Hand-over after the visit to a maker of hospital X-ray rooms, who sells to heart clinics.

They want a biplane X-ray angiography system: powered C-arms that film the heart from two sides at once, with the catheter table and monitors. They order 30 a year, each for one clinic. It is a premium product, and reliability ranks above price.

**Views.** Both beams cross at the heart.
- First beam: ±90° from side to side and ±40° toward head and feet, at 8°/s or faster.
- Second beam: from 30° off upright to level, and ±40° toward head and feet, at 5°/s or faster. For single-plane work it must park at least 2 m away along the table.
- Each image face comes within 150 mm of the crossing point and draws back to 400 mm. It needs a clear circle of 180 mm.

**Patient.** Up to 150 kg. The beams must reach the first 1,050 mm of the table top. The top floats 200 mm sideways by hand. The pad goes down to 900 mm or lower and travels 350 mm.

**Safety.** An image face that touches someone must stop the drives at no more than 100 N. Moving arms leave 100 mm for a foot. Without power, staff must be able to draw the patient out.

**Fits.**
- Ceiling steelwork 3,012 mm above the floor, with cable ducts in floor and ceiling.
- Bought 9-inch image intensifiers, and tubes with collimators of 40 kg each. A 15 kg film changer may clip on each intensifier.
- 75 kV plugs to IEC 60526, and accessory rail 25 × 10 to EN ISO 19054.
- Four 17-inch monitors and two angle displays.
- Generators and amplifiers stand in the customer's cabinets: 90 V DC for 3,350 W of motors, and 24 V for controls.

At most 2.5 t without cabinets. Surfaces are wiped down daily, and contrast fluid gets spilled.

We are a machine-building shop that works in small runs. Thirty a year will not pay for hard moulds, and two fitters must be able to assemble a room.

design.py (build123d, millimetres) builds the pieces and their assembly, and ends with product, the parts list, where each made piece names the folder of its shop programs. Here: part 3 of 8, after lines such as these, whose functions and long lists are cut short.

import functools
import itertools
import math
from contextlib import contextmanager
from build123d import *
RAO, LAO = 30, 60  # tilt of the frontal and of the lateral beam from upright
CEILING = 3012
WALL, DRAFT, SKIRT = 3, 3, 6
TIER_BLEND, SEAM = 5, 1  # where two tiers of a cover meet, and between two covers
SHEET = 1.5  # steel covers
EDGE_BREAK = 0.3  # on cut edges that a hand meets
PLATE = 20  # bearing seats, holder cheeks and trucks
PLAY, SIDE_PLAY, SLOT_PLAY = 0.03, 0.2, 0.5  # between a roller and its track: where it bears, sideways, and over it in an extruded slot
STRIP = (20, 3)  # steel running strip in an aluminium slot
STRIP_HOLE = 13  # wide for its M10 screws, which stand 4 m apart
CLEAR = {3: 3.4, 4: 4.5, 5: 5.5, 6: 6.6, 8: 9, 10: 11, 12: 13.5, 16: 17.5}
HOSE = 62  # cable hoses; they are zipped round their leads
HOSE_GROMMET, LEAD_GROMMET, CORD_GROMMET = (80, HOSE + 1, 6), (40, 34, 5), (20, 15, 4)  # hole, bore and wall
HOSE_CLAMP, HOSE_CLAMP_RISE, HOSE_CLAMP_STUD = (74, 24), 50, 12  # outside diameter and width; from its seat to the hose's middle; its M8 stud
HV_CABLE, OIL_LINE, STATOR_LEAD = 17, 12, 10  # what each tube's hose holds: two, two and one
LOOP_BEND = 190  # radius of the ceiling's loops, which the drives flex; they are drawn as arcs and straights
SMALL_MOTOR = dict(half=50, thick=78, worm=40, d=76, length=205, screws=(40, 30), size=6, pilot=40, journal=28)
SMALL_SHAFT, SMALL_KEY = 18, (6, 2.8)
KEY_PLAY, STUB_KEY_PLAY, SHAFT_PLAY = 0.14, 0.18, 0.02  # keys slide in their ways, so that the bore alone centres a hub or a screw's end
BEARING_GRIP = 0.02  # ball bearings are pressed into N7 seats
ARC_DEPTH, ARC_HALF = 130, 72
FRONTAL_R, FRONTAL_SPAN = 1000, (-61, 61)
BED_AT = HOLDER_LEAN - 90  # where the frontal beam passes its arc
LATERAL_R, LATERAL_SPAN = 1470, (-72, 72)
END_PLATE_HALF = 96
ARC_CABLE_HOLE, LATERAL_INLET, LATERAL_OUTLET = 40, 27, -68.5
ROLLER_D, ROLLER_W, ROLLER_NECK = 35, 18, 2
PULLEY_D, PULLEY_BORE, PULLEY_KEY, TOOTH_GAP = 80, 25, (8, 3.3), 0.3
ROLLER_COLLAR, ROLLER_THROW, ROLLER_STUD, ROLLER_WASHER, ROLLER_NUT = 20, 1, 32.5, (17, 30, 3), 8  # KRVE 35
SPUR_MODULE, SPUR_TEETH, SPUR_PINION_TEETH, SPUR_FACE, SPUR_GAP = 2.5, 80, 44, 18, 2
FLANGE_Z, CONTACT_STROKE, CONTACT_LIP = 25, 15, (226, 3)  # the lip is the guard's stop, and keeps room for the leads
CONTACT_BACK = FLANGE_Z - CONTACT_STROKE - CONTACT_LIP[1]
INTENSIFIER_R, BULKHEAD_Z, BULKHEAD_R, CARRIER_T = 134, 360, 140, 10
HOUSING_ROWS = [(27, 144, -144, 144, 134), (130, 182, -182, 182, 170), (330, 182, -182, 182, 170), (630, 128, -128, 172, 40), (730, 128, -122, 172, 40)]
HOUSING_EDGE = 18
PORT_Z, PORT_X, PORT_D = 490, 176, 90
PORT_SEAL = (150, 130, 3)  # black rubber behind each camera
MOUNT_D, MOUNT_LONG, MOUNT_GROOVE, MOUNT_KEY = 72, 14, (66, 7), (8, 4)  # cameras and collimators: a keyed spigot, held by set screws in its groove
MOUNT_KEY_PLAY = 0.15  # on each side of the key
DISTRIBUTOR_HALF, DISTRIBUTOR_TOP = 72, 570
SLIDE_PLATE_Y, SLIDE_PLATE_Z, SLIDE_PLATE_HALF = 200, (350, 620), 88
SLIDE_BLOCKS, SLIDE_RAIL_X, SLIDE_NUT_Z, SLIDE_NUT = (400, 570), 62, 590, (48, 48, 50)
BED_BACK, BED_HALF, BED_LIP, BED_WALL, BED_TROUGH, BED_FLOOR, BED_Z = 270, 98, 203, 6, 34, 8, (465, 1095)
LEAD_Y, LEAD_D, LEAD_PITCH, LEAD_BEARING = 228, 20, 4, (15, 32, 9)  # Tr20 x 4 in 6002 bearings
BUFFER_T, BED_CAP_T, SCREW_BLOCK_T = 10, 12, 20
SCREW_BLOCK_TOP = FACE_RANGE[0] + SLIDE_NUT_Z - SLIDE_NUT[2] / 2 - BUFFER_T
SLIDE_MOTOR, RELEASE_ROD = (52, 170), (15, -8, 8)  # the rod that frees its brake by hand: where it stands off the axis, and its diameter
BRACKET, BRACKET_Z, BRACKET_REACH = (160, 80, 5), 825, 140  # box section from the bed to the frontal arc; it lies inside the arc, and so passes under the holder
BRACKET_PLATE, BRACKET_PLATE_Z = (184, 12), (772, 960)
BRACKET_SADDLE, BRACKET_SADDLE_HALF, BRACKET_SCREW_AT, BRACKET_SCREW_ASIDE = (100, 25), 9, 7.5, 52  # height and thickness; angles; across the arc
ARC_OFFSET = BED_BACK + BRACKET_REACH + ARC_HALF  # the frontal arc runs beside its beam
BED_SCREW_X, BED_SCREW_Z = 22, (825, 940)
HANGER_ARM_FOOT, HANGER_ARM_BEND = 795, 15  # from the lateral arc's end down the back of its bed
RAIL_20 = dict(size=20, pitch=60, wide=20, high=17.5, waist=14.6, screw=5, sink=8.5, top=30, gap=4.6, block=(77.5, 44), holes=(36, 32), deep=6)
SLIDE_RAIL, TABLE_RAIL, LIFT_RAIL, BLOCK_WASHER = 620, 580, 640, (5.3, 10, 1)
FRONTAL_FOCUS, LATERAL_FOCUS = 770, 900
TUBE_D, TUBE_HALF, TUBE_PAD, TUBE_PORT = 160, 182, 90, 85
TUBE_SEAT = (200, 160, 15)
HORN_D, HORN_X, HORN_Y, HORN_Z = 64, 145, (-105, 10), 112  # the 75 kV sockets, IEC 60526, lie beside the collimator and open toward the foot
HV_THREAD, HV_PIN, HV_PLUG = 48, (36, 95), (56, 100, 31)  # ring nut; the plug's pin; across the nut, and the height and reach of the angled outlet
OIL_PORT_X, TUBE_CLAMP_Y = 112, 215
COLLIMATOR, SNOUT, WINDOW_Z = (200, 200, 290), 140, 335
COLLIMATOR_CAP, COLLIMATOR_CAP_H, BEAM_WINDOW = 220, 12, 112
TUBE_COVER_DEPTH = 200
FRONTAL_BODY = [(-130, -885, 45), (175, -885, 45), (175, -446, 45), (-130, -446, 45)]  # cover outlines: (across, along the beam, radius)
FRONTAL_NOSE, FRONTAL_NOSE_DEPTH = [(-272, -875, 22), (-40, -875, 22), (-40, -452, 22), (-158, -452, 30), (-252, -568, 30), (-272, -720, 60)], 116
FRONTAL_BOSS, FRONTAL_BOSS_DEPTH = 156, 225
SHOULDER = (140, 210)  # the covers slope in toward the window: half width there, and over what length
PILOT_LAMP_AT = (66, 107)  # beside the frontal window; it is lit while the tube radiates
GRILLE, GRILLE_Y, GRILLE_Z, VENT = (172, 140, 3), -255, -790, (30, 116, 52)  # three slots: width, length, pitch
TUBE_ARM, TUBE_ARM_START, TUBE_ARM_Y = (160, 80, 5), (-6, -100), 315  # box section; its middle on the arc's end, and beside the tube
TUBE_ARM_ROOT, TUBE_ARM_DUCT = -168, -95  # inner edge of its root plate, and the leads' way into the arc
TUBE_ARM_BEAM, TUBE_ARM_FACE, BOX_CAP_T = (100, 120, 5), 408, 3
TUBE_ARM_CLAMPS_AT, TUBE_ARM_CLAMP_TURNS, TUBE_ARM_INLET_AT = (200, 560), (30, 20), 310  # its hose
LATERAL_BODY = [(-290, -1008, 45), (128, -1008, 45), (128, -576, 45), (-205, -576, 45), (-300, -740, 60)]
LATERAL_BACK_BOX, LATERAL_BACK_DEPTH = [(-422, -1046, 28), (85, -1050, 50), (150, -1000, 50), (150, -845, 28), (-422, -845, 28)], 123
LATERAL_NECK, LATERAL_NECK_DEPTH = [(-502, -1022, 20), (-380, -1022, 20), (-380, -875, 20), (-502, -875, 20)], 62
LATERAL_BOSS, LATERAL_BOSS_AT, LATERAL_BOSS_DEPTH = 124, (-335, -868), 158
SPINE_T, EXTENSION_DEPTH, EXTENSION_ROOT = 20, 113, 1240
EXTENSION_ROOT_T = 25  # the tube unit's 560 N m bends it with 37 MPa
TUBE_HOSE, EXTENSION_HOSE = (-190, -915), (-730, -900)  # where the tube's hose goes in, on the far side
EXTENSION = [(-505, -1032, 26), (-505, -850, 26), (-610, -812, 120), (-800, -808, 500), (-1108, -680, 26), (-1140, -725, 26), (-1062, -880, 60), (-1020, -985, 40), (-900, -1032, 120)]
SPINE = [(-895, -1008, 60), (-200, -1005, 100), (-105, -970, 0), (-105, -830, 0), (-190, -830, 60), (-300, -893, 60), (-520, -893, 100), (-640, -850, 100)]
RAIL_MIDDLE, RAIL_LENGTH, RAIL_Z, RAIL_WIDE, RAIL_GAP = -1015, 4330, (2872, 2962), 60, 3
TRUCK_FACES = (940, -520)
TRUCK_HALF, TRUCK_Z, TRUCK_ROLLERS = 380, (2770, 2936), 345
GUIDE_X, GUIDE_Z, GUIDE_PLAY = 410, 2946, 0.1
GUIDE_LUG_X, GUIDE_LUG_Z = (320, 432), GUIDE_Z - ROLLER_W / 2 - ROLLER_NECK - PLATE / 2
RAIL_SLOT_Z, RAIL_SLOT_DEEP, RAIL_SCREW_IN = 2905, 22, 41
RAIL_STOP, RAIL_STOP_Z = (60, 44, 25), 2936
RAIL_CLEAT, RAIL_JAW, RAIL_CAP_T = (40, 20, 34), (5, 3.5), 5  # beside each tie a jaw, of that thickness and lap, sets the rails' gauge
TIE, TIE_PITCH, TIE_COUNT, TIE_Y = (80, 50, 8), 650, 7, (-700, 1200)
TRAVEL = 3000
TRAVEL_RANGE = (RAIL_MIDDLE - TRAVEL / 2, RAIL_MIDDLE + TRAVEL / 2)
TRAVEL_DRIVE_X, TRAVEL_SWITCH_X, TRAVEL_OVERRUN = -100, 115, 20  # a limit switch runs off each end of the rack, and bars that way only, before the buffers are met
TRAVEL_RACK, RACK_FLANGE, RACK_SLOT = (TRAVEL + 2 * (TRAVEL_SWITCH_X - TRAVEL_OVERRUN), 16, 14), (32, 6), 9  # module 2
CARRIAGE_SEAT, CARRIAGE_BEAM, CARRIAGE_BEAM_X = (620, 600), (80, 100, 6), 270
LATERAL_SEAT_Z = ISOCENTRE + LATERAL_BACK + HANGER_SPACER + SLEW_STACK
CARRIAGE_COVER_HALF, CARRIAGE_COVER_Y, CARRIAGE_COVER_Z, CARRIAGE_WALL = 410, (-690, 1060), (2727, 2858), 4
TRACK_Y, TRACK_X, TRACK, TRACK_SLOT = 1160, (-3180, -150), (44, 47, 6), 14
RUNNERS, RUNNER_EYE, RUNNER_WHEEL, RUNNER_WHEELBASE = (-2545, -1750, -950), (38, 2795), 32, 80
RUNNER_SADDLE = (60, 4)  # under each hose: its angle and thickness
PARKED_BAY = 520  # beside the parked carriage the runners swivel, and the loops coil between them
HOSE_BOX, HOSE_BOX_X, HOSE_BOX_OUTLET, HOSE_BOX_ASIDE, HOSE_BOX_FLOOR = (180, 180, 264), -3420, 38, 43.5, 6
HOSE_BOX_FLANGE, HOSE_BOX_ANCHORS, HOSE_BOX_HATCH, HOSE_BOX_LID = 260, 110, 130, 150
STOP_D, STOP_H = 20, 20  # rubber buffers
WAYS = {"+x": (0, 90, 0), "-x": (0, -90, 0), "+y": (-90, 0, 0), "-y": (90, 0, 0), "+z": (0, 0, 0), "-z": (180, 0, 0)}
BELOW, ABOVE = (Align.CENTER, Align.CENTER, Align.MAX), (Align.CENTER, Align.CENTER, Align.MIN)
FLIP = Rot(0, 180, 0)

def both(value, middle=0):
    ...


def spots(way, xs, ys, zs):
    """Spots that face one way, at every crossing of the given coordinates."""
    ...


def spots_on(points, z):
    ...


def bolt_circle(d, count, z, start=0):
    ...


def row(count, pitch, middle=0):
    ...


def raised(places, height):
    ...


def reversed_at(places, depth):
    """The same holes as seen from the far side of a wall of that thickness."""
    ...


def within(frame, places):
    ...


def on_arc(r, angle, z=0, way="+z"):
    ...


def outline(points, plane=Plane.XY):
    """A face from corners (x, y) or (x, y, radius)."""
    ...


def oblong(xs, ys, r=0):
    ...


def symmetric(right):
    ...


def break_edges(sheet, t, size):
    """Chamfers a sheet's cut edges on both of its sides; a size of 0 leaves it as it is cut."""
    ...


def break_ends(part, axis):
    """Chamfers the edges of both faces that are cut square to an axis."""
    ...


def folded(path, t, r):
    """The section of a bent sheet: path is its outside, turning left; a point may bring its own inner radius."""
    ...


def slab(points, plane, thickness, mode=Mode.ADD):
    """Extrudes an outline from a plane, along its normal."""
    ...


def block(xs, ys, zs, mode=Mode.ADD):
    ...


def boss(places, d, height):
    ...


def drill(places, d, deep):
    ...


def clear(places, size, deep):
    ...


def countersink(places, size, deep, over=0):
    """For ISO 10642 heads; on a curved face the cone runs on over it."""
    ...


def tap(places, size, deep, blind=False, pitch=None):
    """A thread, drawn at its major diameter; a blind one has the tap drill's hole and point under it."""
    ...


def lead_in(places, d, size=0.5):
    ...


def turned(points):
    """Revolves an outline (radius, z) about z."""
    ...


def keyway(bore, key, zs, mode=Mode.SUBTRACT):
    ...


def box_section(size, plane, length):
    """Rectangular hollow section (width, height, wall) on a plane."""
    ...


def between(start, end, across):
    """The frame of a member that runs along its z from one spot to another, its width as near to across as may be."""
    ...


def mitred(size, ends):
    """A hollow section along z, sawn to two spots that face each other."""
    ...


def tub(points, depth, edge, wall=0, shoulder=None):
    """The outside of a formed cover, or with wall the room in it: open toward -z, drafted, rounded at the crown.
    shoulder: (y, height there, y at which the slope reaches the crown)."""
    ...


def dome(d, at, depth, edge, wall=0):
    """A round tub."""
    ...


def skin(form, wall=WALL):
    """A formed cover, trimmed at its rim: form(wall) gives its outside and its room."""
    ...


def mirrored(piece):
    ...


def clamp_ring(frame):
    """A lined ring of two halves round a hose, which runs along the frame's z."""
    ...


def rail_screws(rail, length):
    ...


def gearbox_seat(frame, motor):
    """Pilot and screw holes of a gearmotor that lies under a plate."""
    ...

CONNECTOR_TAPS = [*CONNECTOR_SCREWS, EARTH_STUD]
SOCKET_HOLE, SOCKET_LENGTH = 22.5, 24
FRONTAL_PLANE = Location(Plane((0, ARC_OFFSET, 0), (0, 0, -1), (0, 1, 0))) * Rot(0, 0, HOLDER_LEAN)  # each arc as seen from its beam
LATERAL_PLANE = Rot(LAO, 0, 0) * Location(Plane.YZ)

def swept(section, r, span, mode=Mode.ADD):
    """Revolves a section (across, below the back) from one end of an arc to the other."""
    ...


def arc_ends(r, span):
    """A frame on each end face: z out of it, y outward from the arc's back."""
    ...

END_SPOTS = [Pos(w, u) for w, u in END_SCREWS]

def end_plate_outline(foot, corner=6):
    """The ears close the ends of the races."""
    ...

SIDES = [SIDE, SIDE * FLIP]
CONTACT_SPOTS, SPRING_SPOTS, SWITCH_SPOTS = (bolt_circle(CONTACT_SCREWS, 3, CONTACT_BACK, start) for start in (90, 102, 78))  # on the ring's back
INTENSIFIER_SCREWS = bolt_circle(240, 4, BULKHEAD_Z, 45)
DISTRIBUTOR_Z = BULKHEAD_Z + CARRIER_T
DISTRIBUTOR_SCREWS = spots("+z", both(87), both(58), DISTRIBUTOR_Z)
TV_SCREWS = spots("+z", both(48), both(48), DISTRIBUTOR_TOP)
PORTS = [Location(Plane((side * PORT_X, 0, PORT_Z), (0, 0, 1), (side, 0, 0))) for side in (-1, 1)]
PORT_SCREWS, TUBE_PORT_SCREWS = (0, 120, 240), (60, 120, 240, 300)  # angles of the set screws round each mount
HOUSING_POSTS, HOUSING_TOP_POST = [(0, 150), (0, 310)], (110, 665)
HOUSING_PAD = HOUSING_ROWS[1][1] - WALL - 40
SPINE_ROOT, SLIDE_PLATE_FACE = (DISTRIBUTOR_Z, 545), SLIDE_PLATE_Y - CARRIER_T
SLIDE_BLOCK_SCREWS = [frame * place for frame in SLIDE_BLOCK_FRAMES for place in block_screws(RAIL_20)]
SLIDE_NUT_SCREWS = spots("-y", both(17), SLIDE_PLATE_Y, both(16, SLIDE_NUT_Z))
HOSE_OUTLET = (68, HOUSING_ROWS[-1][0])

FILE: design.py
INTENSIFIER_PADS = [side * Pos(*at, HOUSING_PAD) for side in SIDES for at in HOUSING_POSTS]
INTENSIFIER_FACE_TAPS, SPRING_SEATS = (reversed_at(places, CONTACT_BACK - FLANGE_Z) for places in (CONTACT_SPOTS, SPRING_SPOTS))


def make_intensifier():
    """The tube in its shielded housing."""
    with BuildPart() as tube:
        boss([Pos(0, 0, FLANGE_Z)], 2 * INTENSIFIER_R, BULKHEAD_Z - FLANGE_Z)
        boss([Pos(0, 0, BULKHEAD_Z)], 89.6, CARRIER_T - 1)  # output window, centred in the bulkhead
        boss(raised(INTENSIFIER_PADS, -12), 24, 12)
        tap(INTENSIFIER_FACE_TAPS, 5, 14)
        tap(SPRING_SEATS, 4, 10)
        tap(INTENSIFIER_SCREWS, 8, 20)
        tap(INTENSIFIER_PADS, 6, 12)
    return tube.part

def make_bulkhead():
    with BuildPart() as plate:
        boss([Pos(0, 0, BULKHEAD_Z)], 2 * BULKHEAD_R, CARRIER_T)
        drill([Pos(0, 0, DISTRIBUTOR_Z)], 90, CARRIER_T)
        clear(raised(INTENSIFIER_SCREWS, CARRIER_T), 8, CARRIER_T)
        tap(DISTRIBUTOR_SCREWS, 6, CARRIER_T)
    return plate.part


def make_carrier_spine():
    low, high = SPINE_ROOT
    with BuildPart() as spine:
        slab([(92, low), (SLIDE_PLATE_FACE, low), (SLIDE_PLATE_FACE, high), (140, high, 10), (128, 685, 12), (92, 685, 12)], Plane.XY.offset(-SPINE_T / 2), SPINE_T)
        tap([Pos(*HOUSING_TOP_POST, SPINE_T / 2)], 6, SPINE_T)
    return spine.part


def make_slide_plate():
    with BuildPart() as plate:
        slab(oblong(both(SLIDE_PLATE_HALF), SLIDE_PLATE_Z, 8), Plane.XZ.offset(-SLIDE_PLATE_Y), CARRIER_T)
        clear(raised(SLIDE_BLOCK_SCREWS, CARRIER_T), 5, CARRIER_T)
        clear(raised(SLIDE_NUT_SCREWS, CARRIER_T), 6, CARRIER_T)
    return plate.part


def mount_screws(frame, angles, r):
    return [frame * Rot(0, 0, angle) * Location((r, 0, -MOUNT_LONG / 2), WAYS["+x"]) for angle in angles]


def mount_key(frame, play, mode):
    wide, high = MOUNT_KEY
    slab(oblong((-MOUNT_D / 2 - 8 - play, 2 - MOUNT_D / 2), both(wide / 2 + play)), Plane(frame), -high - play, mode)


def mount_socket(frame, angles, d):
    drill([frame], MOUNT_D + 0.1, MOUNT_LONG + 2)
    lead_in([frame], MOUNT_D + 0.1)
    mount_key(frame, MOUNT_KEY_PLAY, Mode.SUBTRACT)
    tap(mount_screws(frame, angles, d / 2), 6, (d - MOUNT_D) / 2 + 1)


def mount_spigot(frame):
    groove, wide = MOUNT_GROOVE
    boss(raised([frame], -MOUNT_LONG), MOUNT_D, (MOUNT_LONG - wide) / 2)
    boss(raised([frame], -MOUNT_LONG), groove, MOUNT_LONG)
    boss(raised([frame], (wide - MOUNT_LONG) / 2), MOUNT_D, (MOUNT_LONG - wide) / 2)
    mount_key(frame, 0, Mode.ADD)


def make_distributor():
    """Lens and beam splitter: it feeds the television camera above it and a camera on each side."""
    with BuildPart() as unit:
        slab(oblong(both(100), both(DISTRIBUTOR_HALF), 8), Plane.XY.offset(DISTRIBUTOR_Z), 8)
        slab(oblong(both(DISTRIBUTOR_HALF), both(DISTRIBUTOR_HALF), 8), Plane.XY.offset(DISTRIBUTOR_Z), DISTRIBUTOR_TOP - DISTRIBUTOR_Z)
        clear(raised(DISTRIBUTOR_SCREWS, 8), 6, 8)
        tap(TV_SCREWS, 6, 14)
        boss(raised(PORTS, DISTRIBUTOR_HALF - PORT_X), PORT_D, PORT_X - DISTRIBUTOR_HALF)
        for port in PORTS:
            mount_socket(port, PORT_SCREWS, PORT_D)
    return unit.part


def make_port_seal():
    long, wide, t = PORT_SEAL
    with BuildPart() as seal:
        slab(oblong(both(long / 2), both(wide / 2), 12), Plane.XY, -t)
        drill([Pos()], PORT_D + 0.1, t)
    return seal.part


def make_tv_camera():
    with BuildPart() as camera:
        slab(oblong(both(58), both(58), 8), Plane.XY.offset(DISTRIBUTOR_TOP), 8)
        boss([Pos(0, 0, DISTRIBUTOR_TOP)], 100, 120)
        clear(raised(TV_SCREWS, 8), 6, 8)
    return camera.part


def lens_barrel():
    Cylinder(PORT_D / 2, 10, align=ABOVE)
    mount_spigot(Pos())


def make_cine_camera():
    with BuildPart() as camera:
        lens_barrel()
        slab(oblong((-62, 75), (2, 111), 12), Plane.XZ.offset(-66), 132)
        slab(oblong((-110, 215), (46, 196), 72), Plane.XZ.offset(-74), 148)  # film magazine
        for side in (-1, 1):
            boss(spots("+y" if side > 0 else "-y", (-34, 139), side * 74, 121), 126, 7)  # its lids
            boss(spots("+y" if side > 0 else "-y", (-34, 139), side * 81, 121), 26, 8)  # and their latches
    return camera.part


def make_spot_camera():
    body = [(73, 2, 8), (-85, 8, 8), (-170, 111, 8), (-30, 191, 8)]
    with BuildPart() as camera:
        lens_barrel()
        slab(body, Plane.XZ.offset(-62), 124)
        for y in (-68, 62):  # film cassette
            slab([(-30, 31, 4), (-78, 31, 4), (-140, 108, 4), (-88, 138, 4)], Plane.XZ.offset(y), 6)
    return camera.part


def make_dose_sensor():
    with BuildPart() as sensor:
        lens_barrel()
        slab(oblong(both(40), both(40), 8), Plane.XY.offset(4), 30)
    return sensor.part


def housing_section(z, half, near, far, r, wall):
    lean, crown = math.tan(math.radians(DRAFT)), half - wall
    points = [(near + wall - SKIRT * lean, -SKIRT), (far - wall + SKIRT * lean, -SKIRT), (far - wall - crown * lean, crown, r - wall), (near + wall + crown * lean, crown, r - wall)]
    return outline(points, Plane.XZ.offset(-z))


def housing_form(wall):
    """Round at the face, square at the head; the rows are blended so that no crease shows."""
    face, shoulder, waist, neck, head = HOUSING_ROWS

    def blend(a, b, ease):
        slopes = [(b[1] - a[1]) / (b[0] - a[0]) * (ease(k / 6 + 0.01) - ease(k / 6 - 0.01)) / 0.02 * (k < 6) for k in range(7)]
        return [housing_section(a[0] + (b[0] - a[0]) * k / 6, *(u + (v - u) * ease(k / 6) for u, v in zip(a[1:], b[1:])), wall * math.hypot(1, round(slope, 2))) for k, slope in enumerate(slopes)]

    with BuildPart() as form:
        loft([housing_section(*neck, wall), housing_section(head[0] + 10, *head[1:], wall)], ruled=True)
        split(bisect_by=Plane((0, head[0] - wall, 0), z_dir=(0, 1, math.tan(math.radians(DRAFT)))), keep=Keep.BOTTOM)
        fillet(form.faces().sort_by(Axis.Y)[-1].edges().filter_by(lambda edge: edge.center().Z > 0), HOUSING_EDGE - wall)
        loft(blend(waist, neck, lambda t: t * t * (3 - 2 * t)))
        loft([housing_section(*shoulder, wall), housing_section(*waist, wall)], ruled=True)
        loft(blend(face, shoulder, lambda t: t * (2 - t)))
    return form.part


@functools.cache
def make_intensifier_cover_right():
    crown = HOUSING_ROWS[1][1]
    with BuildPart() as cover:
        skin(housing_form)
        drill([Pos(0, PORT_Z, crown)], PORT_D + 6, 80)
        block((140, 200), (SPINE_ROOT[0] - 4, SPINE_ROOT[1] + 10), (0, SPINE_T / 2 + 4), Mode.SUBTRACT)
        block(both(14, HOSE_OUTLET[0]), both(20, HOSE_OUTLET[1]), (0, 14), Mode.SUBTRACT)
        clear(spots_on(HOUSING_POSTS, crown) + spots_on([HOUSING_TOP_POST], HOUSING_ROWS[-1][1]), 6, WALL)
    return cover.part


def make_intensifier_cover_left():
    return mirrored(make_intensifier_cover_right())


# ---- Slide bed: the origin is the isocentre
BED_SEAT = SLIDE_PLATE_Y + RAIL_20["top"]
BED_RAILS = [Location(Plane((x, BED_SEAT, sum(BED_Z) / 2), (0, 0, 1), (0, -1, 0))) for x in both(SLIDE_RAIL_X)]
BED_SCREWS = spots("-y", both(BED_SCREW_X), BED_BACK - BED_FLOOR, BED_SCREW_Z)
BED_CAP_SCREWS = spots("+z", (-91, -41, 41, 91), 250, 0)
BED_ENDS = [Pos(0, 0, BED_Z[0]) * FLIP, Pos(0, 0, BED_Z[1])]
SCREW_BLOCK_Z = SCREW_BLOCK_TOP - SCREW_BLOCK_T
SCREW_BLOCK_SCREWS = spots("+y", both(25), BED_BACK, SCREW_BLOCK_Z + SCREW_BLOCK_T / 2)
LEAD_AXIS = Pos(0, LEAD_Y, 0)
SLIDE_MOTOR_SCREWS = bolt_circle(44, 4, 0, 45)
LEAD_STUB, LEAD_KEY = (12, 24), (4, 1.8)


def bed_section():
    floor, lip = BED_BACK - BED_FLOOR, BED_HALF - BED_WALL
    right = [(BED_HALF - 3, BED_BACK), (BED_HALF, BED_BACK - 3), (BED_HALF, BED_LIP), (lip, BED_LIP), (lip, BED_SEAT), (BED_TROUGH, BED_SEAT), (BED_TROUGH, floor)]
    return symmetric(right), [[p[:2] for p in oblong(both(18, x), (BED_SEAT + 12, BED_BACK - BED_WALL))] for x in both(66)]


def extrusion(section, plane, length):
    outside, hollows = section
    slab(outside, plane, length)
    for hollow in hollows:
        slab(hollow, plane, length, Mode.SUBTRACT)


def make_slide_bed():
    with BuildPart() as bed:
        extrusion(bed_section(), Plane.XY.offset(BED_Z[0]), BED_Z[1] - BED_Z[0])
        tap([rail * place for rail in BED_RAILS for place in raised(rail_screws(RAIL_20, SLIDE_RAIL), RAIL_20["sink"] - RAIL_20["high"])], 5, 12)
        countersink(BED_SCREWS, 8, BED_FLOOR)
        countersink(SCREW_BLOCK_SCREWS, 6, BED_FLOOR)
        tap([end * place for end in BED_ENDS for place in BED_CAP_SCREWS], 6, 15, blind=True)
    return bed.part


def bed_cap():
    slab(oblong(both(BED_HALF), (BED_LIP, BED_BACK), 3), Plane.XY, BED_CAP_T)
    clear(raised(BED_CAP_SCREWS, BED_CAP_T), 6, BED_CAP_T)


def make_bed_foot_cap():
    with BuildPart() as cap:
        bed_cap()
        drill([Pos(0, LEAD_Y + 14, BED_CAP_T)], 20, BED_CAP_T)  # for the motor's lead
        drill([Pos(-RELEASE_ROD[0], LEAD_Y + RELEASE_ROD[1], BED_CAP_T)], RELEASE_ROD[2] + 5, BED_CAP_T)
    return cap.part


def make_bed_head_cap():
    with BuildPart() as cap:
        bed_cap()
        drill([LEAD_AXIS * Pos(0, 0, LEAD_BEARING[2])], LEAD_BEARING[1] - BEARING_GRIP, LEAD_BEARING[2])
        drill([LEAD_AXIS * Pos(0, 0, BED_CAP_T)], 25, BED_CAP_T)
    return cap.part


def make_screw_block():
    with BuildPart() as part:
        block(both(BED_TROUGH - 1), (BED_LIP - 1, BED_BACK - BED_FLOOR), (SCREW_BLOCK_Z, SCREW_BLOCK_TOP))
        top = LEAD_AXIS * Pos(0, 0, SCREW_BLOCK_TOP)
        drill([top], LEAD_BEARING[1] - BEARING_GRIP, LEAD_BEARING[2])
        drill([top], 25, SCREW_BLOCK_T)
        countersink(within(top, SLIDE_MOTOR_SCREWS), 4, SCREW_BLOCK_T)
        tap(raised(SCREW_BLOCK_SCREWS, -BED_FLOOR), 6, 14, blind=True)
    return part.part


def make_slide_motor():
    """Planetary gearmotor, in line with the screw; its flange is z = 0."""
    d, length = SLIDE_MOTOR
    with BuildPart() as motor:
        Cylinder(d / 2, 0.8 * length, align=BELOW)
        Cylinder(d / 2 - 4, length - 15, align=BELOW)  # brake and encoder
        boss(spots("-z", *RELEASE_ROD[:2], 15 - length), RELEASE_ROD[2], SCREW_BLOCK_Z + 15 - length - BED_Z[0] + BED_CAP_T + 12)
        Cylinder(12.4, 2, align=ABOVE)
        drill([Pos(0, 0, 2)], 20.1, 42)
        tap(SLIDE_MOTOR_SCREWS, 4, 12)
    return motor.part


def hollow_output(d, bore, key, zs):
    boss([Pos(0, 0, zs[0])], d, zs[1] - zs[0])
    drill([Pos(0, 0, zs[1])], bore[0], bore[1] + 2)
    keyway(bore[0], key, (zs[1] - bore[1] - 2, zs[1]))


def make_slide_motor_output():
    with BuildPart() as output:
        hollow_output(20, LEAD_STUB, LEAD_KEY, (-39.9, 0))
    return output.part


def keyed_stub(stub, key, top):
    """A screw's end, which slips into the hollow output of its gearmotor."""
    boss([Pos(0, 0, top - stub[1])], stub[0] - SHAFT_PLAY, stub[1])
    keyway(stub[0] - 0.4, (key[0] - STUB_KEY_PLAY, key[1]), (top - stub[1] + 1, top - 1), Mode.ADD)


def make_lead_screw():
    """Bought with its ends turned. With the brake freed, an 8 mm key in its upper end winds the intensifier off the patient. Its thread is not drawn"""
    with BuildPart() as screw:
        boss([Pos(0, 0, SCREW_BLOCK_TOP)], LEAD_D, BED_Z[1] - SCREW_BLOCK_TOP)
        boss([Pos(0, 0, SCREW_BLOCK_Z + 0.5)], LEAD_BEARING[0], BED_Z[1] + LEAD_BEARING[2] - SCREW_BLOCK_Z - 0.5)
        keyed_stub(LEAD_STUB, LEAD_KEY, SCREW_BLOCK_Z + 0.5)
        with BuildSketch(Plane.XY.offset(BED_Z[1] + LEAD_BEARING[2])):
            RegularPolygon(4, 6, major_radius=False)
        extrude(amount=-8, mode=Mode.SUBTRACT)
    return screw.part


def make_lead_nut():
    wide, deep, long = SLIDE_NUT
    with BuildPart() as nut:
        block(both(wide / 2), (SLIDE_PLATE_Y, SLIDE_PLATE_Y + deep), both(long / 2, SLIDE_NUT_Z))
        drill([LEAD_AXIS * Pos(0, 0, SLIDE_NUT_Z + long / 2)], LEAD_D + 0.2, long)
        tap(SLIDE_NUT_SCREWS, 6, 14)
    return nut.part


def make_ring_buffer(bore):
    with BuildPart() as ring:
        Cylinder(bore / 2 + 11, BUFFER_T, align=ABOVE)
        drill([Pos(0, 0, BUFFER_T)], bore, BUFFER_T)
    return ring.part


def make_slide_buffer():
    return make_ring_buffer(26)


BRACKET_SADDLES = [FRONTAL_PLANE * Rot(0, 0, -BED_AT) * Pos(0, 0, w) for w in both(BRACKET_SCREW_ASIDE)]


def make_bed_bracket():
    start = BED_BACK + BRACKET_PLATE[1]
    with BuildPart() as bracket:
        box_section(BRACKET, Plane((0, start, BRACKET_Z), (1, 0, 0), (0, 1, 0)), ARC_OFFSET + ARC_HALF - start)
        break_ends(bracket, Axis.Y)
    return bracket.part


def make_box_cap(section, end):
    wide, high, wall = section
    with BuildPart() as cap:
        slab(oblong(both(wide / 2 - 2), both(high / 2 - 2), 2 * wall - 2), end, -BOX_CAP_T)
    return cap.part


def make_bracket_cap():
    return make_box_cap(BRACKET, Plane((0, ARC_OFFSET + ARC_HALF, BRACKET_Z), (1, 0, 0), (0, -1, 0)))


def make_bracket_plate():
    wide, t = BRACKET_PLATE
    with BuildPart() as plate:
        slab(oblong(both(wide / 2), BRACKET_PLATE_Z, 12), Plane.XZ.offset(-BED_BACK), -t)
        tap(raised(BED_SCREWS, -BED_FLOOR), 8, t)
    return plate.part


def make_bracket_saddle():
    """It cradles the bracket, and its two horns lie on the arc's inner face."""
    (high, t), (wide, deep, wall) = BRACKET_SADDLE, BRACKET
    with BuildPart() as saddle:
        swept([p[:2] for p in oblong(both(t / 2), (-ARC_DEPTH - high, -ARC_DEPTH))], FRONTAL_R, both(BRACKET_SADDLE_HALF))
        slab(oblong(both(wide / 2), (BRACKET_Z - deep / 2, FRONTAL_R), 2 * wall), Plane.XY.offset(-t / 2), t, Mode.SUBTRACT)
        clear([on_arc(FRONTAL_R - ARC_DEPTH + 1, angle, way="+y") for angle in both(BRACKET_SCREW_AT)], 10, high + 2)
    return saddle.part


LATERAL_ENDS = [LATERAL_PLANE * end for end in arc_ends(LATERAL_R, LATERAL_SPAN)]  # as seen from the lateral beam
END_TILT = math.radians(LATERAL_SPAN[1] - LAO)
HANGER_KNEE = (BED_BACK, BED_BACK / math.tan(END_TILT))


def along_end(r, off=0):
    """A point of the lateral arc's far end face, or off it."""
    return (r * math.sin(END_TILT) + off * math.cos(END_TILT), r * math.cos(END_TILT) - off * math.sin(END_TILT))


def make_bed_hanger(edge=EDGE_BREAK):
    path = [along_end(LATERAL_R - 60), HANGER_KNEE, (BED_BACK, HANGER_ARM_FOOT)]
    with BuildPart() as hanger:
        slab(folded(path, CARRIER_T, HANGER_ARM_BEND), Plane.YZ.offset(-ARC_HALF), 2 * ARC_HALF)
        slab(end_plate_outline(-80, 0), Plane(LATERAL_ENDS[1]), CARRIER_T)
        break_edges(hanger, CARRIER_T, edge)
        clear(within(LATERAL_ENDS[1], raised(END_SPOTS, CARRIER_T)), 12, CARRIER_T)
        tap(raised(BED_SCREWS, -BED_FLOOR), 8, CARRIER_T)
    return hanger.part


def make_hanger_rib(edge=EDGE_BREAK):
    back = BED_BACK + CARRIER_T
    knee = (back, HANGER_KNEE[1] - CARRIER_T * math.tan(END_TILT / 2), HANGER_ARM_BEND)
    with BuildPart() as rib:
        slab([(back, HANGER_ARM_FOOT + 10), (back + 20, HANGER_ARM_FOOT + 10, 6), (back + 85, 1330, 60), (*along_end(LATERAL_R - 10, 50), 10), along_end(LATERAL_R - 10, CARRIER_T), knee],
             Plane.YZ.offset(-CARRIER_T / 2), CARRIER_T)
        break_edges(rib, CARRIER_T, edge)
    return rib.part


# ---- X-ray tube and collimator: the origin is the focus, the housing's foot lies on +y
TUBE_SCREWS = spots("+y", both(70), TUBE_PAD, both(55))
TUBE_POSTS = spots("+z", 0, both(45), TUBE_HALF)
GRILLE_POSTS = spots("-y", both(VENT[2] / 2), -TUBE_PAD, 15)
CAP_SCREWS = bolt_circle(126, 4, WINDOW_Z)
TUBE_TAPS = GRILLE_POSTS + [side * place for side in SIDES for place in TUBE_POSTS]
HV_SOCKETS = spots("+y", both(HORN_X), HORN_Y[1], HORN_Z)
OIL_PORTS, STATOR_PLUG = spots("+y", both(OIL_PORT_X), TUBE_D / 2 + 6, 0), spots("+y", 150, TUBE_D / 2 + 6, 0)
TUBE_MOUNT, TUBE_MOUNT_D = Pos(0, 0, TUBE_PORT), 110


def make_tube_housing():
    with BuildPart() as housing:
        Cylinder(TUBE_D / 2, 2 * TUBE_HALF, rotation=(0, 90, 0))
        fillet(housing.edges().filter_by(GeomType.CIRCLE), 14)
        block(both(88), (30, TUBE_PAD), both(72))
        block(both(40), (-TUBE_PAD, -30), (0, 30))
        boss([Pos()], TUBE_MOUNT_D, TUBE_PORT)
        boss(raised(HV_SOCKETS, HORN_Y[0] - HORN_Y[1]), HORN_D, HORN_Y[1] - HORN_Y[0])
        boss(spots("+z", both(HORN_X), -25, 0), 44, HORN_Z)  # the necks that join the sockets to the shell
        drill(HV_SOCKETS, HV_PIN[0] + 0.5, HV_PIN[1] + 1)
        drill(HV_SOCKETS, HV_THREAD, 16)
        boss(raised(OIL_PORTS + STATOR_PLUG, -12), 20, 12)
        mount_socket(TUBE_MOUNT, TUBE_PORT_SCREWS, TUBE_MOUNT_D)
        tap(TUBE_SCREWS, 10, 22)
        tap(TUBE_TAPS, 6, 12)
    return housing.part


def make_hv_plug():
    """Pin, ring nut and angled head; the socket's mouth is z = 0, and the cable leaves along +x."""
    (pin, deep), (d, high, reach) = HV_PIN, HV_PLUG
    with BuildPart() as plug:
        turned([(0, -deep), (pin / 2, -deep, 3), (pin / 2, -12), (HV_THREAD / 2, -12), (HV_THREAD / 2, 0), (d / 2, 0), (d / 2, 18, 2), (pin / 2, 18), (pin / 2, high + 20, 6), (0, high + 20)])
        boss(spots("+x", 0, 0, high), HV_CABLE + 8, reach)  # strain relief
    return plug.part


def hv_plugs(turns):
    return [socket * Rot(0, 0, turn) for socket, turn in zip(HV_SOCKETS, turns)]


def make_collimator():
    wide, deep, top = COLLIMATOR
    with BuildPart() as unit:
        slab(oblong(both(wide / 2), both(deep / 2), 12), Plane.XY.offset(TUBE_PORT + 12), top - TUBE_PORT - 12)
        boss([TUBE_MOUNT], TUBE_MOUNT_D, 12)
        mount_spigot(TUBE_MOUNT)
        boss([Pos(0, 0, top)], SNOUT, WINDOW_Z - top)
        tap(CAP_SCREWS, 4, 10)
    return unit.part


def collimator_cap_form(wall):
    return dome(COLLIMATOR_CAP, (0, 0), COLLIMATOR_CAP_H, 8, wall)


def make_collimator_cap():
    with BuildPart() as cap:
        skin(collimator_cap_form)
        slab(oblong(both(BEAM_WINDOW / 2 - 6), both(BEAM_WINDOW / 2 - 6), 10), Plane.XY.offset(COLLIMATOR_CAP_H), -WALL, Mode.SUBTRACT)
        clear(raised(CAP_SCREWS, COLLIMATOR_CAP_H - WINDOW_Z), 4, WALL)
    return cap.part


def make_tube_seat():
    wide, high, t = TUBE_SEAT
    with BuildPart() as seat:
        slab(oblong(both(wide / 2), both(high / 2), 12), Plane.XZ.offset(-TUBE_PAD), -t)
        clear(raised(TUBE_SCREWS, t), 10, t)
    return seat.part


TUBE_SEAT_BACK = TUBE_PAD + TUBE_SEAT[2]
FRONTAL_ENDS = within(FRONTAL_PLANE, arc_ends(FRONTAL_R, FRONTAL_SPAN))  # as seen from the frontal beam
TUBE_ARM_SEATS = [FRONTAL_ENDS[1] * Pos(*TUBE_ARM_START, PLATE), Location((-TUBE_ARM_BEAM[0] / 2, TUBE_ARM_Y, -FRONTAL_FOCUS), WAYS["-x"])]
TUBE_ARM_FRAME = between(*TUBE_ARM_SEATS, (0, 1, 0))
TUBE_ARM_ENDS = within(TUBE_ARM_FRAME.inverse(), TUBE_ARM_SEATS)
TUBE_ARM_KEYHOLES = within(TUBE_ARM_FRAME.inverse() * FRONTAL_ENDS[1], raised(END_SPOTS[1::2], 120))  # a straight key reaches the two screws inside the arm
TUBE_ARM_INLET = spots("-x", -TUBE_ARM[0] / 2, 0, TUBE_ARM_INLET_AT)
TUBE_ARM_CLAMPS = [place * Rot(0, 0, turn) for place, turn in zip(spots("-x", -TUBE_ARM[0] / 2, 0, TUBE_ARM_CLAMPS_AT), TUBE_ARM_CLAMP_TURNS)]
TUBE_CLAMP, TUBE_HOSE_Z = Pos(0, TUBE_CLAMP_Y, TUBE_ARM_BEAM[1] / 2) * Rot(0, 0, 90), TUBE_ARM_BEAM[1] / 2 + HOSE_CLAMP_RISE  # the hose lies along the beam


def make_tube_arm_beam():
    with BuildPart() as beam:
        box_section(TUBE_ARM_BEAM, Plane.XZ.offset(-TUBE_SEAT_BACK), TUBE_SEAT_BACK - TUBE_ARM_FACE)
        break_ends(beam, Axis.Y)
        tap([TUBE_CLAMP], 8, TUBE_ARM_BEAM[2])
    return beam.part


def make_tube_arm_cap():
    return make_box_cap(TUBE_ARM_BEAM, Plane.XZ.offset(-TUBE_ARM_FACE))


def make_tube_arm():
    """It runs straight from the arc's end in to the tube."""
    with BuildPart() as arm:
        mitred(TUBE_ARM, TUBE_ARM_ENDS)
        drill(TUBE_ARM_KEYHOLES, 20, 100)
        drill(TUBE_ARM_INLET, LEAD_GROMMET[0], TUBE_ARM[2])
        tap(TUBE_ARM_CLAMPS, 8, TUBE_ARM[2])
    return arm.part


def make_tube_arm_root():
    with BuildPart() as plate:
        slab(oblong(both(END_PLATE_HALF), (TUBE_ARM_ROOT, 4), 6), Plane.XY, PLATE)
        clear(raised(END_SPOTS, PLATE), 12, PLATE)
        drill([Pos(0, TUBE_ARM_DUCT, PLATE)], ARC_CABLE_HOLE, PLATE)
    return plate.part


FAN_SCREWS = spots("+z", both(25), both(25, -25), 0)
GRILLE_FRAME = Location((0, GRILLE_Y, GRILLE_Z + FRONTAL_FOCUS), WAYS["-y"])
GRILLE_SCREWS = [Pos(place.position.X, place.position.Z - GRILLE_FRAME.position.Z) for place in GRILLE_POSTS]


def make_grille():
    wide, high, t = GRILLE
    with BuildPart() as grille:
        slab(oblong(both(wide / 2), both(high / 2), 6), Plane.XY, t)
        for x in row(3, VENT[2]):
            slab(oblong(both(VENT[0] / 2, x), both(VENT[1] / 2), 4), Plane.XY, t, Mode.SUBTRACT)
        clear(raised(GRILLE_SCREWS, t), 6, t)
        clear(raised(FAN_SCREWS, t), 4, t)
    return grille.part


def make_fan():
    with BuildPart() as fan:
        slab(oblong(both(30), both(30, -25), 4), Plane.XY, -25)
        drill([Pos(0, -25)], 56, 25)
        boss([Pos(0, -25, -25)], 26, 22)
        with Locations(*within(Pos(0, -25, -25), bolt_circle(38, 4, 1.5, 45))):
            Box(22, 4, 3)
        tap(FAN_SCREWS, 4, 10)
    return fan.part


def tiers(wall, *forms):
    """Several tubs in one, blended where they meet."""
    with BuildPart() as form:
        for tier in forms:
            add(tier)
        seams = [edge for edge in form.edges() if edge.center().Z > 1 - SKIRT and sum(tier.shell().distance_to(edge.position_at(0.5)) < 0.01 for tier in forms) > 1]
        fillet(seams, TIER_BLEND + wall)
    return form.part


def tube_body(points, wall):
    top = max(p[1] for p in points)
    return tub(points, TUBE_COVER_DEPTH, 20, wall, (top, SHOULDER[0], top - SHOULDER[1]))


def tube_cover(form, points, focus, post_top):
    skin(form)
    block(both(SNOUT / 2 + 2), both(12, max(p[1] for p in points)), (0, SNOUT / 2 + 2), Mode.SUBTRACT)  # for the collimator's snout
    clear(within(Pos(0, -focus, post_top - TUBE_HALF), TUBE_POSTS), 6, WALL)


def frontal_tube_form(wall):
    return tiers(wall, tube_body(FRONTAL_BODY, wall), tub(FRONTAL_NOSE, FRONTAL_NOSE_DEPTH, 14, wall), dome(FRONTAL_BOSS, (0, -FRONTAL_FOCUS), FRONTAL_BOSS_DEPTH, 14, wall))


@functools.cache
def make_frontal_tube_cover_right():
    with BuildPart() as cover:
        tube_cover(frontal_tube_form, FRONTAL_BODY, FRONTAL_FOCUS, FRONTAL_BOSS_DEPTH)
        block((145, 195), both(TUBE_ARM_BEAM[1] / 2 + 3, -FRONTAL_FOCUS), (0, TUBE_ARM_BEAM[0] / 2 + 3), Mode.SUBTRACT)
        block((145, 195), both(HOSE / 2 + 2, TUBE_HOSE_Z - FRONTAL_FOCUS), (0, HOSE / 2 + 2), Mode.SUBTRACT)  # the halves close round the hose, with the plugs in
        block((-290, -245), both(VENT[1] / 2 + 5, GRILLE_Z), (0, GRILLE[0] / 2 - 10), Mode.SUBTRACT)  # shows the grille
    return cover.part


PILOT_LAMP = Pos(PILOT_LAMP_AT[0], FRONTAL_BODY[2][1] - PILOT_LAMP_AT[1] * math.tan(math.radians(DRAFT)), PILOT_LAMP_AT[1]) * Rot(DRAFT - 90, 0, 0)


def make_frontal_tube_cover_left():
    with BuildPart() as cover:
        add(mirrored(make_frontal_tube_cover_right()))
        drill(raised([PILOT_LAMP], 1), SOCKET_HOLE, WALL + 2)
    return cover.part


SPINE_POST, EXTENSION_POSTS, SPINE_NOTCH = (-385, -975), [(-860, -920), (-600, -940)], (-1012, -886)
TUBE_HOSE_HOLE, EXTENSION_HOSE_HOLE = Pos(-TUBE_HOSE[0], TUBE_HOSE[1], TUBE_COVER_DEPTH), Pos(-EXTENSION_HOSE[0], EXTENSION_HOSE[1], EXTENSION_DEPTH)


def lateral_tube_form(wall):
    return tiers(wall, tube_body(LATERAL_BODY, wall), tub(LATERAL_BACK_BOX, LATERAL_BACK_DEPTH, 16, wall), tub(LATERAL_NECK, LATERAL_NECK_DEPTH, 10, wall),
                 dome(LATERAL_BOSS, LATERAL_BOSS_AT, LATERAL_BOSS_DEPTH, 14, wall))


@functools.cache
def make_lateral_tube_cover_right():
    with BuildPart() as cover:
        tube_cover(lateral_tube_form, LATERAL_BODY, LATERAL_FOCUS, TUBE_COVER_DEPTH)
        block((-520, -485), SPINE_NOTCH, (0, SPINE_T / 2 + 2), Mode.SUBTRACT)
        clear(spots_on([SPINE_POST], LATERAL_BACK_DEPTH), 6, WALL)
    return cover.part


def make_lateral_tube_cover_left():
    with BuildPart() as cover:
        add(mirrored(make_lateral_tube_cover_right()))
        drill([TUBE_HOSE_HOLE], HOSE_GROMMET[0], WALL)
    return cover.part


def near_end(r, off=0):
    """A point of the lateral arc's near end face, or off it."""
    point = (LATERAL_ENDS[0] * Pos(0, r - LATERAL_R, off)).position
    return (point.Y, point.Z)


def extension_form(wall):
    return tub(EXTENSION, EXTENSION_DEPTH, 16, wall)


@functools.cache
def make_extension_cover_right():
    inside = LATERAL_R - ARC_DEPTH - 4
    with BuildPart() as cover:
        skin(extension_form)
        slab([near_end(inside, EXTENSION_ROOT_T + 4), near_end(inside + 200, EXTENSION_ROOT_T + 4), near_end(inside + 200, -260), near_end(inside - 26, -260), near_end(inside, -20)], Plane.XY, ARC_HALF + 3, Mode.SUBTRACT)
        block((-520, -485), SPINE_NOTCH, (0, SPINE_T / 2 + 2), Mode.SUBTRACT)
        clear(spots_on(EXTENSION_POSTS, EXTENSION_DEPTH), 6, WALL)
    return cover.part


def make_extension_cover_left():
    with BuildPart() as cover:
        add(mirrored(make_extension_cover_right()))
        drill([EXTENSION_HOSE_HOLE], HOSE_GROMMET[0], WALL)
    return cover.part


def make_extension_root():
    with BuildPart() as plate:
        slab(end_plate_outline(EXTENSION_ROOT - LATERAL_R), Plane.XY, EXTENSION_ROOT_T)
        clear(raised(END_SPOTS, EXTENSION_ROOT_T), 12, EXTENSION_ROOT_T)
    return plate.part

def make_extension_spine():
    with BuildPart() as spine:
        slab([near_end(EXTENSION_ROOT + 12, EXTENSION_ROOT_T), near_end(1385, EXTENSION_ROOT_T), *SPINE], Plane.XY.offset(-SPINE_T / 2), SPINE_T)
        tap(spots_on([SPINE_POST, *EXTENSION_POSTS], SPINE_T / 2), 6, SPINE_T)
    return spine.part


# ---- Ceiling rails: x runs along them, y = 0 is the face that looks at the carriage
TIES_X = row(TIE_COUNT, TIE_PITCH, RAIL_MIDDLE)
RAIL_FRAMES = [Pos(RAIL_MIDDLE, TRUCK_FACES[0] + RAIL_GAP), Pos(RAIL_MIDDLE, TRUCK_FACES[1] - RAIL_GAP) * Rot(0, 0, 180)]
RAIL_BOLTS = spots("-z", row(TIE_COUNT, TIE_PITCH), RAIL_SCREW_IN, RAIL_Z[0])
RAIL_STOPS = spots("-y", both(TRAVEL / 2 + GUIDE_LUG_X[1] + STOP_H + RAIL_STOP[0] / 2), 0, RAIL_STOP_Z)
RAIL_STOP_SCREWS = spots("+z", both(16), GUIDE_Z - RAIL_STOP_Z, 0)
RAIL_STOP_HOLES = [stop * place for stop in RAIL_STOPS for place in RAIL_STOP_SCREWS]
RAIL_CLEATS = spots("-y", row(TIE_COUNT, TIE_PITCH, -(TIE[0] + RAIL_CLEAT[0]) / 2), 0, RAIL_Z[1] + RAIL_CLEAT[2] / 2)
RAIL_STOP_BUFFERS = [Location((side * RAIL_STOP[0] / 2, GUIDE_LUG_Z - RAIL_STOP_Z, RAIL_GAP + PLATE / 2), WAYS[way]) for side, way in ((1, "+x"), (-1, "-x"))]
RACK_SCREWS = spots("-z", row(12, 280, TRAVEL_DRIVE_X), 26, RAIL_Z[0])
TRACK_TOP = RAIL_Z[1]
TRACK_SCREWS = spots("-z", [x for x in TIES_X if TRACK_X[0] < x < TRACK_X[1]], 0, TRACK_TOP - TRACK[2])
PARKED = [HOSE_BOX_X + HOSE_BOX_OUTLET + PARKED_BAY * (k + 1) for k in range(len(RUNNERS))]
RUNNER_SHARES = [round((parked - x) / TRAVEL_RANGE[0], 3) for x, parked in zip(RUNNERS, PARKED)]  # of the carriage's travel
TRACK_STOPS = spots("-z", (PARKED[0] - 2 * RUNNER_WHEELBASE, TRACK_X[1] - 30), 0, TRACK_TOP - TRACK[2])


SLOT_FLOOR, SLOT_ROOF = -ROLLER_D / 2 - PLAY - STRIP[1], ROLLER_D / 2 + SLOT_PLAY  # from the roller's axis


def roller_slot(y, z, deep, roof=SLOT_ROOF):
    return [(y, z + roof), (y + deep, z + roof), (y + deep, z + SLOT_FLOOR), (y, z + SLOT_FLOOR)]


def strip(length):
    with BuildPart() as bar:
        block(both(length / 2), both(STRIP[0] / 2), (0, STRIP[1]))
    return bar.part


def make_rail_strip():
    return strip(RAIL_LENGTH)


def make_guide_strip():
    """Bonded into its groove; the rail's stops clamp its ends."""
    with BuildPart() as bar:
        block(both(RAIL_LENGTH / 2), (0, STRIP[1]), both(STRIP[0] / 2, GUIDE_Z))
        drill(RAIL_STOP_HOLES, STRIP_HOLE, STRIP[1])
    return bar.part


def make_rail_stop():
    long, high, t = RAIL_STOP
    with BuildPart() as stop:
        slab(oblong(both(long / 2), both(high / 2), 3), Plane.XY, t)
        clear(raised(RAIL_STOP_SCREWS, t), 10, t)
        tap(RAIL_STOP_BUFFERS, 6, 10, blind=True)
    return stop.part


def make_rail_cleat():
    wide, t, high = RAIL_CLEAT
    with BuildPart() as cleat:
        block(both(wide / 2), both(high / 2), (-t, 0))
        tap([Pos()], 10, t)
    return cleat.part


def make_rail_jaw():
    (wide, _, high), (t, lap) = RAIL_CLEAT, RAIL_JAW
    with BuildPart() as jaw:
        slab(oblong(both(wide / 2 - 4), (-high / 2 - lap, high / 2), 3), Plane.XY, t)
        clear([Pos(0, 0, t)], 10, t)
    return jaw.part


def make_rail_cap():
    with BuildPart() as cap:
        slab(oblong((0, RAIL_WIDE), RAIL_Z, 2), Plane.YZ.offset(-RAIL_CAP_T / 2), RAIL_CAP_T)
    return cap.part


def ceiling_rail_section():
    low, high = RAIL_Z
    under, over = both(STRIP[0] / 2 + 0.3, GUIDE_Z)
    groove = [(0, over), (STRIP[1], over), (STRIP[1], under), (0, under)]
    return [(0, low), (RAIL_WIDE, low), (RAIL_WIDE, high), (0, high), *groove, *roller_slot(0, RAIL_SLOT_Z, RAIL_SLOT_DEEP)], [[p[:2] for p in oblong(both(11, RAIL_SCREW_IN), (low + 10, high - 10))]]


def make_ceiling_rail():
    with BuildPart() as rail:
        extrusion(ceiling_rail_section(), Plane.YZ.offset(-RAIL_LENGTH / 2), RAIL_LENGTH)
        clear(RAIL_BOLTS, 8, RAIL_Z[1] - RAIL_Z[0])
        tap(RAIL_STOP_HOLES, 10, RAIL_SCREW_IN)
        tap(RACK_SCREWS, 5, 10, blind=True)
    return rail.part


def make_ceiling_tie(edge=EDGE_BREAK):
    """Channel, bolted to the building's steelwork."""
    wide, high, wall = TIE
    section = symmetric([(wide / 2, 0), (wide / 2, high), (wide / 2 - wall, high), (wide / 2 - wall, wall)])
    bolts = [(frame * Pos(0, RAIL_SCREW_IN)).position.Y for frame in RAIL_FRAMES]
    with BuildPart() as tie:
        slab(section, Plane.YZ.offset(TIE_Y[0]), TIE_Y[1] - TIE_Y[0])
        tap(spots("-z", bolts, 0, 0), 8, wall)
        tap(spots("-z", TRACK_Y, 0, 0), 6, wall)
        clear(spots("-z", (TIE_Y[0] + 50, 200, TIE_Y[1] - 130), 0, 0), 12, wall)
        break_edges(tie, wall, edge)
    return tie.part


def make_travel_rack():
    """Its slots take up the scatter of the long row of screws. Rack and pinion are drawn to their pitch lines"""
    long, wide, high = TRAVEL_RACK
    with BuildPart() as rack:
        block(both(long / 2, TRAVEL_DRIVE_X), (0, wide), (RAIL_Z[0] - high, RAIL_Z[0]))
        block(both(long / 2, TRAVEL_DRIVE_X), (0, RACK_FLANGE[0]), (RAIL_Z[0] - RACK_FLANGE[1], RAIL_Z[0]))
        with BuildSketch(Plane.XY.offset(RAIL_Z[0])):
            with Locations(*(Pos(screw.position.X, screw.position.Y) for screw in RACK_SCREWS)):
                SlotOverall(RACK_SLOT, CLEAR[5])
        extrude(amount=-RACK_FLANGE[1], mode=Mode.SUBTRACT)
    return rack.part


def make_travel_pinion():
    with BuildPart() as pulley:
        Cylinder(PULLEY_D / 2, SPUR_FACE, align=ABOVE)
        drill([Pos(0, 0, SPUR_FACE)], SMALL_SHAFT, SPUR_FACE)
        keyway(SMALL_SHAFT, SMALL_KEY, (0, SPUR_FACE))
    return pulley.part


def track_section():
    wide, high, wall = TRACK
    low = TRACK_TOP - high
    return symmetric([(wide / 2, TRACK_TOP), (wide / 2, low), (TRACK_SLOT / 2, low), (TRACK_SLOT / 2, low + wall), (wide / 2 - wall, low + wall), (wide / 2 - wall, TRACK_TOP - wall)]), []


def make_hose_track():
    with BuildPart() as track:
        extrusion(track_section(), Plane.YZ.offset(TRACK_X[0]), TRACK_X[1] - TRACK_X[0])
        break_ends(track, Axis.X)
        countersink(TRACK_SCREWS, 6, TRACK[2])
        tap(TRACK_STOPS, 6, TRACK[2])
    return track.part


def make_hose_runner():
    """Four ball-bearing wheels in the track, and two hose clamps with their saddles on a swivel; wheels and swivel are drawn fast"""
    wide, high, wall = TRACK
    (out, z), (sweep, t) = RUNNER_EYE, RUNNER_SADDLE
    seat = z - HOSE / 2 - 0.3
    axle, web = TRACK_TOP - high + wall + PLAY + RUNNER_WHEEL / 2, TRACK_SLOT / 2 - 2
    with BuildPart() as runner:
        slab([(-55, axle + 15, 4), (55, axle + 15, 4), (55, axle - 12, 4), (16, axle - 45, 4), (-16, axle - 45, 4), (-55, axle - 12, 4)], Plane.XZ.offset(-web), 2 * web)
        boss(spots("+y", both(RUNNER_WHEELBASE / 2), -web - 3, axle), 8, 2 * web + 6)
        for y in (TRACK_SLOT / 2, wall + 0.3 - wide / 2):
            boss(spots("+y", both(RUNNER_WHEELBASE / 2), y, axle), RUNNER_WHEEL, (wide - TRACK_SLOT) / 2 - wall - 0.3)
        boss([Pos(0, 0, z + 30)], 22, axle - 45 - z - 30)
        block(both(HOSE_CLAMP[1] / 2), both(out), (z + 26, z + 44))
        for place in spots("+x", 0, both(out), z):
            clamp_ring(place)
        middle = Axis((0, 0, z - LOOP_BEND), (0, 1, 0))
        for y in both(out):
            section = outline(oblong(both(HOSE_CLAMP[1] / 2, y), (seat - t, seat), 1.5), Plane.YZ)
            revolve(section.rotate(middle, -sweep / 2), middle, sweep)
    return runner.part


HOSE_BOX_TOP = CEILING - HOSE_BOX_FLOOR
HOSE_BOX_Z = HOSE_BOX_TOP - HOSE_BOX[2]
HATCH = Location((-HOSE_BOX[0] / 2, 0, HOSE_BOX_Z + HOSE_BOX_LID / 2 + 15), WAYS["-x"])
HATCH_SCREWS = spots("+z", both(62), both(62), 0)
HOSE_BOX_HOLES = spots("-z", HOSE_BOX_OUTLET, both(HOSE_BOX_ASIDE), HOSE_BOX_Z - HOSE_BOX_FLOOR)
HOSE_BOX_CONNECTOR = Pos(-50, 0, HOSE_BOX_Z) * Rot(0, 0, 90)


def make_hose_box():
    with BuildPart() as box:
        box_section((*HOSE_BOX[:2], 5), Plane.XY.offset(HOSE_BOX_Z), HOSE_BOX[2])
        drill([HATCH], HOSE_BOX_HATCH, 5)  # a hand reaches the connector and the earth stud
        tap(within(HATCH, HATCH_SCREWS), 5, 5)
    return box.part


def make_hose_box_lid():
    with BuildPart() as lid:
        slab(oblong(both(HOSE_BOX_LID / 2), both(HOSE_BOX_LID / 2), 8), Plane.XY, SHEET)
        clear(raised(HATCH_SCREWS, SHEET), 5, SHEET)
    return lid.part


def make_hose_box_flange():
    """Bolted to the building's steelwork, under the cable duct."""
    with BuildPart() as flange:
        slab(oblong(both(HOSE_BOX_FLANGE / 2), both(HOSE_BOX_FLANGE / 2), 15), Plane.XY.offset(HOSE_BOX_TOP), HOSE_BOX_FLOOR)
        slab(oblong(both(HOSE_BOX[0] / 2 - 6), both(HOSE_BOX[1] / 2 - 6), 6), Plane.XY.offset(HOSE_BOX_TOP), HOSE_BOX_FLOOR, Mode.SUBTRACT)
        clear(spots("+z", both(HOSE_BOX_ANCHORS), both(HOSE_BOX_ANCHORS), CEILING), 12, HOSE_BOX_FLOOR)
    return flange.part


def make_hose_box_floor():
    with BuildPart() as floor:
        slab(oblong(both(HOSE_BOX[0] / 2), both(HOSE_BOX[1] / 2), 10), Plane.XY.offset(HOSE_BOX_Z), -HOSE_BOX_FLOOR)
        drill(HOSE_BOX_HOLES, HOSE_GROMMET[0], HOSE_BOX_FLOOR)
        tap(within(HOSE_BOX_CONNECTOR, CONNECTOR_TAPS), 6, HOSE_BOX_FLOOR)
    return floor.part


# ---- Ceiling carriage, over the isocentre; a truck's outer face is its y = 0
TRUCKS = [Pos(0, TRUCK_FACES[0]), Pos(0, TRUCK_FACES[1]) * Rot(0, 0, 180)]
TRUCK_LOAD_SPOTS = spots("+y", both(TRUCK_ROLLERS), 0, RAIL_SLOT_Z)
GUIDE_LUGS = [Pos(0, 0, GUIDE_LUG_Z) * FLIP, Pos(0, 0, GUIDE_LUG_Z)]
GUIDE_Y = RAIL_GAP - ROLLER_D / 2 - GUIDE_PLAY
GUIDE_SPOTS = spots("+z", both(GUIDE_X), GUIDE_Y, GUIDE_LUG_Z + PLATE / 2)
TRUCK_SWITCHES = spots("+y", both(TRAVEL_SWITCH_X, TRAVEL_DRIVE_X), 0, RAIL_Z[0] - TRAVEL_RACK[2] / 2)
TRAVEL_GEARBOX = Location(Plane((TRAVEL_DRIVE_X, -PLATE, RAIL_Z[0] - TRAVEL_RACK[2] - TOOTH_GAP - PULLEY_D / 2), (1, 0, 0), (0, 1, 0)))
LATERAL_SEAT = Pos(0, 0, LATERAL_SEAT_Z) * Rot(180, 0, 0) * Rot(0, 0, 90)
CARRIAGE_BEAM_Z = LATERAL_SEAT_Z + PLATE
SEAT_POSTS = spots("-z", both(265), both(255), LATERAL_SEAT_Z)
BEAM_POSTS = spots("-z", 0, (-450, 760), CARRIAGE_BEAM_Z)
CARRIAGE_BOARD = Pos(0, -235, CARRIAGE_BEAM_Z)
BEAM_CONNECTOR = Location(Plane((CARRIAGE_BEAM[0] / 2, CARRIAGE_BOARD.position.Y, CARRIAGE_BEAM_Z + CARRIAGE_BEAM[1] / 2), (0, 1, 0), (1, 0, 0)))
CARRIAGE_CONNECTOR = Pos(-CARRIAGE_BEAM_X, 0) * BEAM_CONNECTOR
CARRIAGE_COVER = Pos(0, 0, CARRIAGE_COVER_Z[1]) * FLIP
TRUCK_CLAMPS = [place * Rot(0, 0, 90) for place in spots("-y", both(195), -PLATE, TRUCK_Z[0] + 20)]
CARRIAGE_INLET, CARRIAGE_HOSE = ((x, TRUCK_FACES[0] - PLATE - HOSE_CLAMP_RISE) for x in both(195))  # the hoses pass the cover's underside
LATERAL_HOSE_INLET = (-150, 740)
CARRIAGE_HOSE_HOLES = [Pos(-x, y, CARRIAGE_COVER_Z[1] - CARRIAGE_COVER_Z[0]) for x, y in (CARRIAGE_INLET, LATERAL_HOSE_INLET, CARRIAGE_HOSE)]
CARRIAGE_HAND_HOLE = Pos(-75, 550, CARRIAGE_COVER_Z[1] - CARRIAGE_COVER_Z[0])  # under the swivel's motor


def truck():
    slab(oblong(both(TRUCK_HALF), TRUCK_Z, 3), Plane.XZ, PLATE)
    tap(TRUCK_LOAD_SPOTS, 16, PLATE)


def make_guide_lug():
    """It wraps the truck's end, carries a guide roller and meets the buffer."""
    root, end = GUIDE_LUG_X
    with BuildPart() as lug:
        slab([(root, -PLATE), (root, -2 * PLATE, 6), (end, -2 * PLATE, 6), (end, 0, 2), (TRUCK_HALF, 0), (TRUCK_HALF, -PLATE)], Plane.XY.offset(-PLATE / 2), PLATE)
        drill([Pos(GUIDE_X, GUIDE_Y, PLATE / 2)], ROLLER_COLLAR, PLATE)
    return lug.part


def make_idle_truck(edge=EDGE_BREAK):
    with BuildPart() as plate:
        truck()
        break_edges(plate, PLATE, edge)
    return plate.part


def make_drive_truck(edge=EDGE_BREAK):
    with BuildPart() as plate:
        truck()
        break_edges(plate, PLATE, edge)
        gearbox_seat(TRAVEL_GEARBOX, SMALL_MOTOR)
        tap(TRUCK_SWITCHES, 12, PLATE)
        tap(TRUCK_CLAMPS, 8, PLATE)
    return plate.part


def make_carriage_beam():
    with BuildPart() as beam:
        box_section(CARRIAGE_BEAM, Plane((0, TRUCK_FACES[0] - PLATE, CARRIAGE_BEAM_Z + CARRIAGE_BEAM[1] / 2), (1, 0, 0), (0, -1, 0)), TRUCK_FACES[0] - TRUCK_FACES[1] - 2 * PLATE)
        tap(BEAM_POSTS + within(BEAM_CONNECTOR, CONNECTOR_TAPS), 6, CARRIAGE_BEAM[2])
    return beam.part
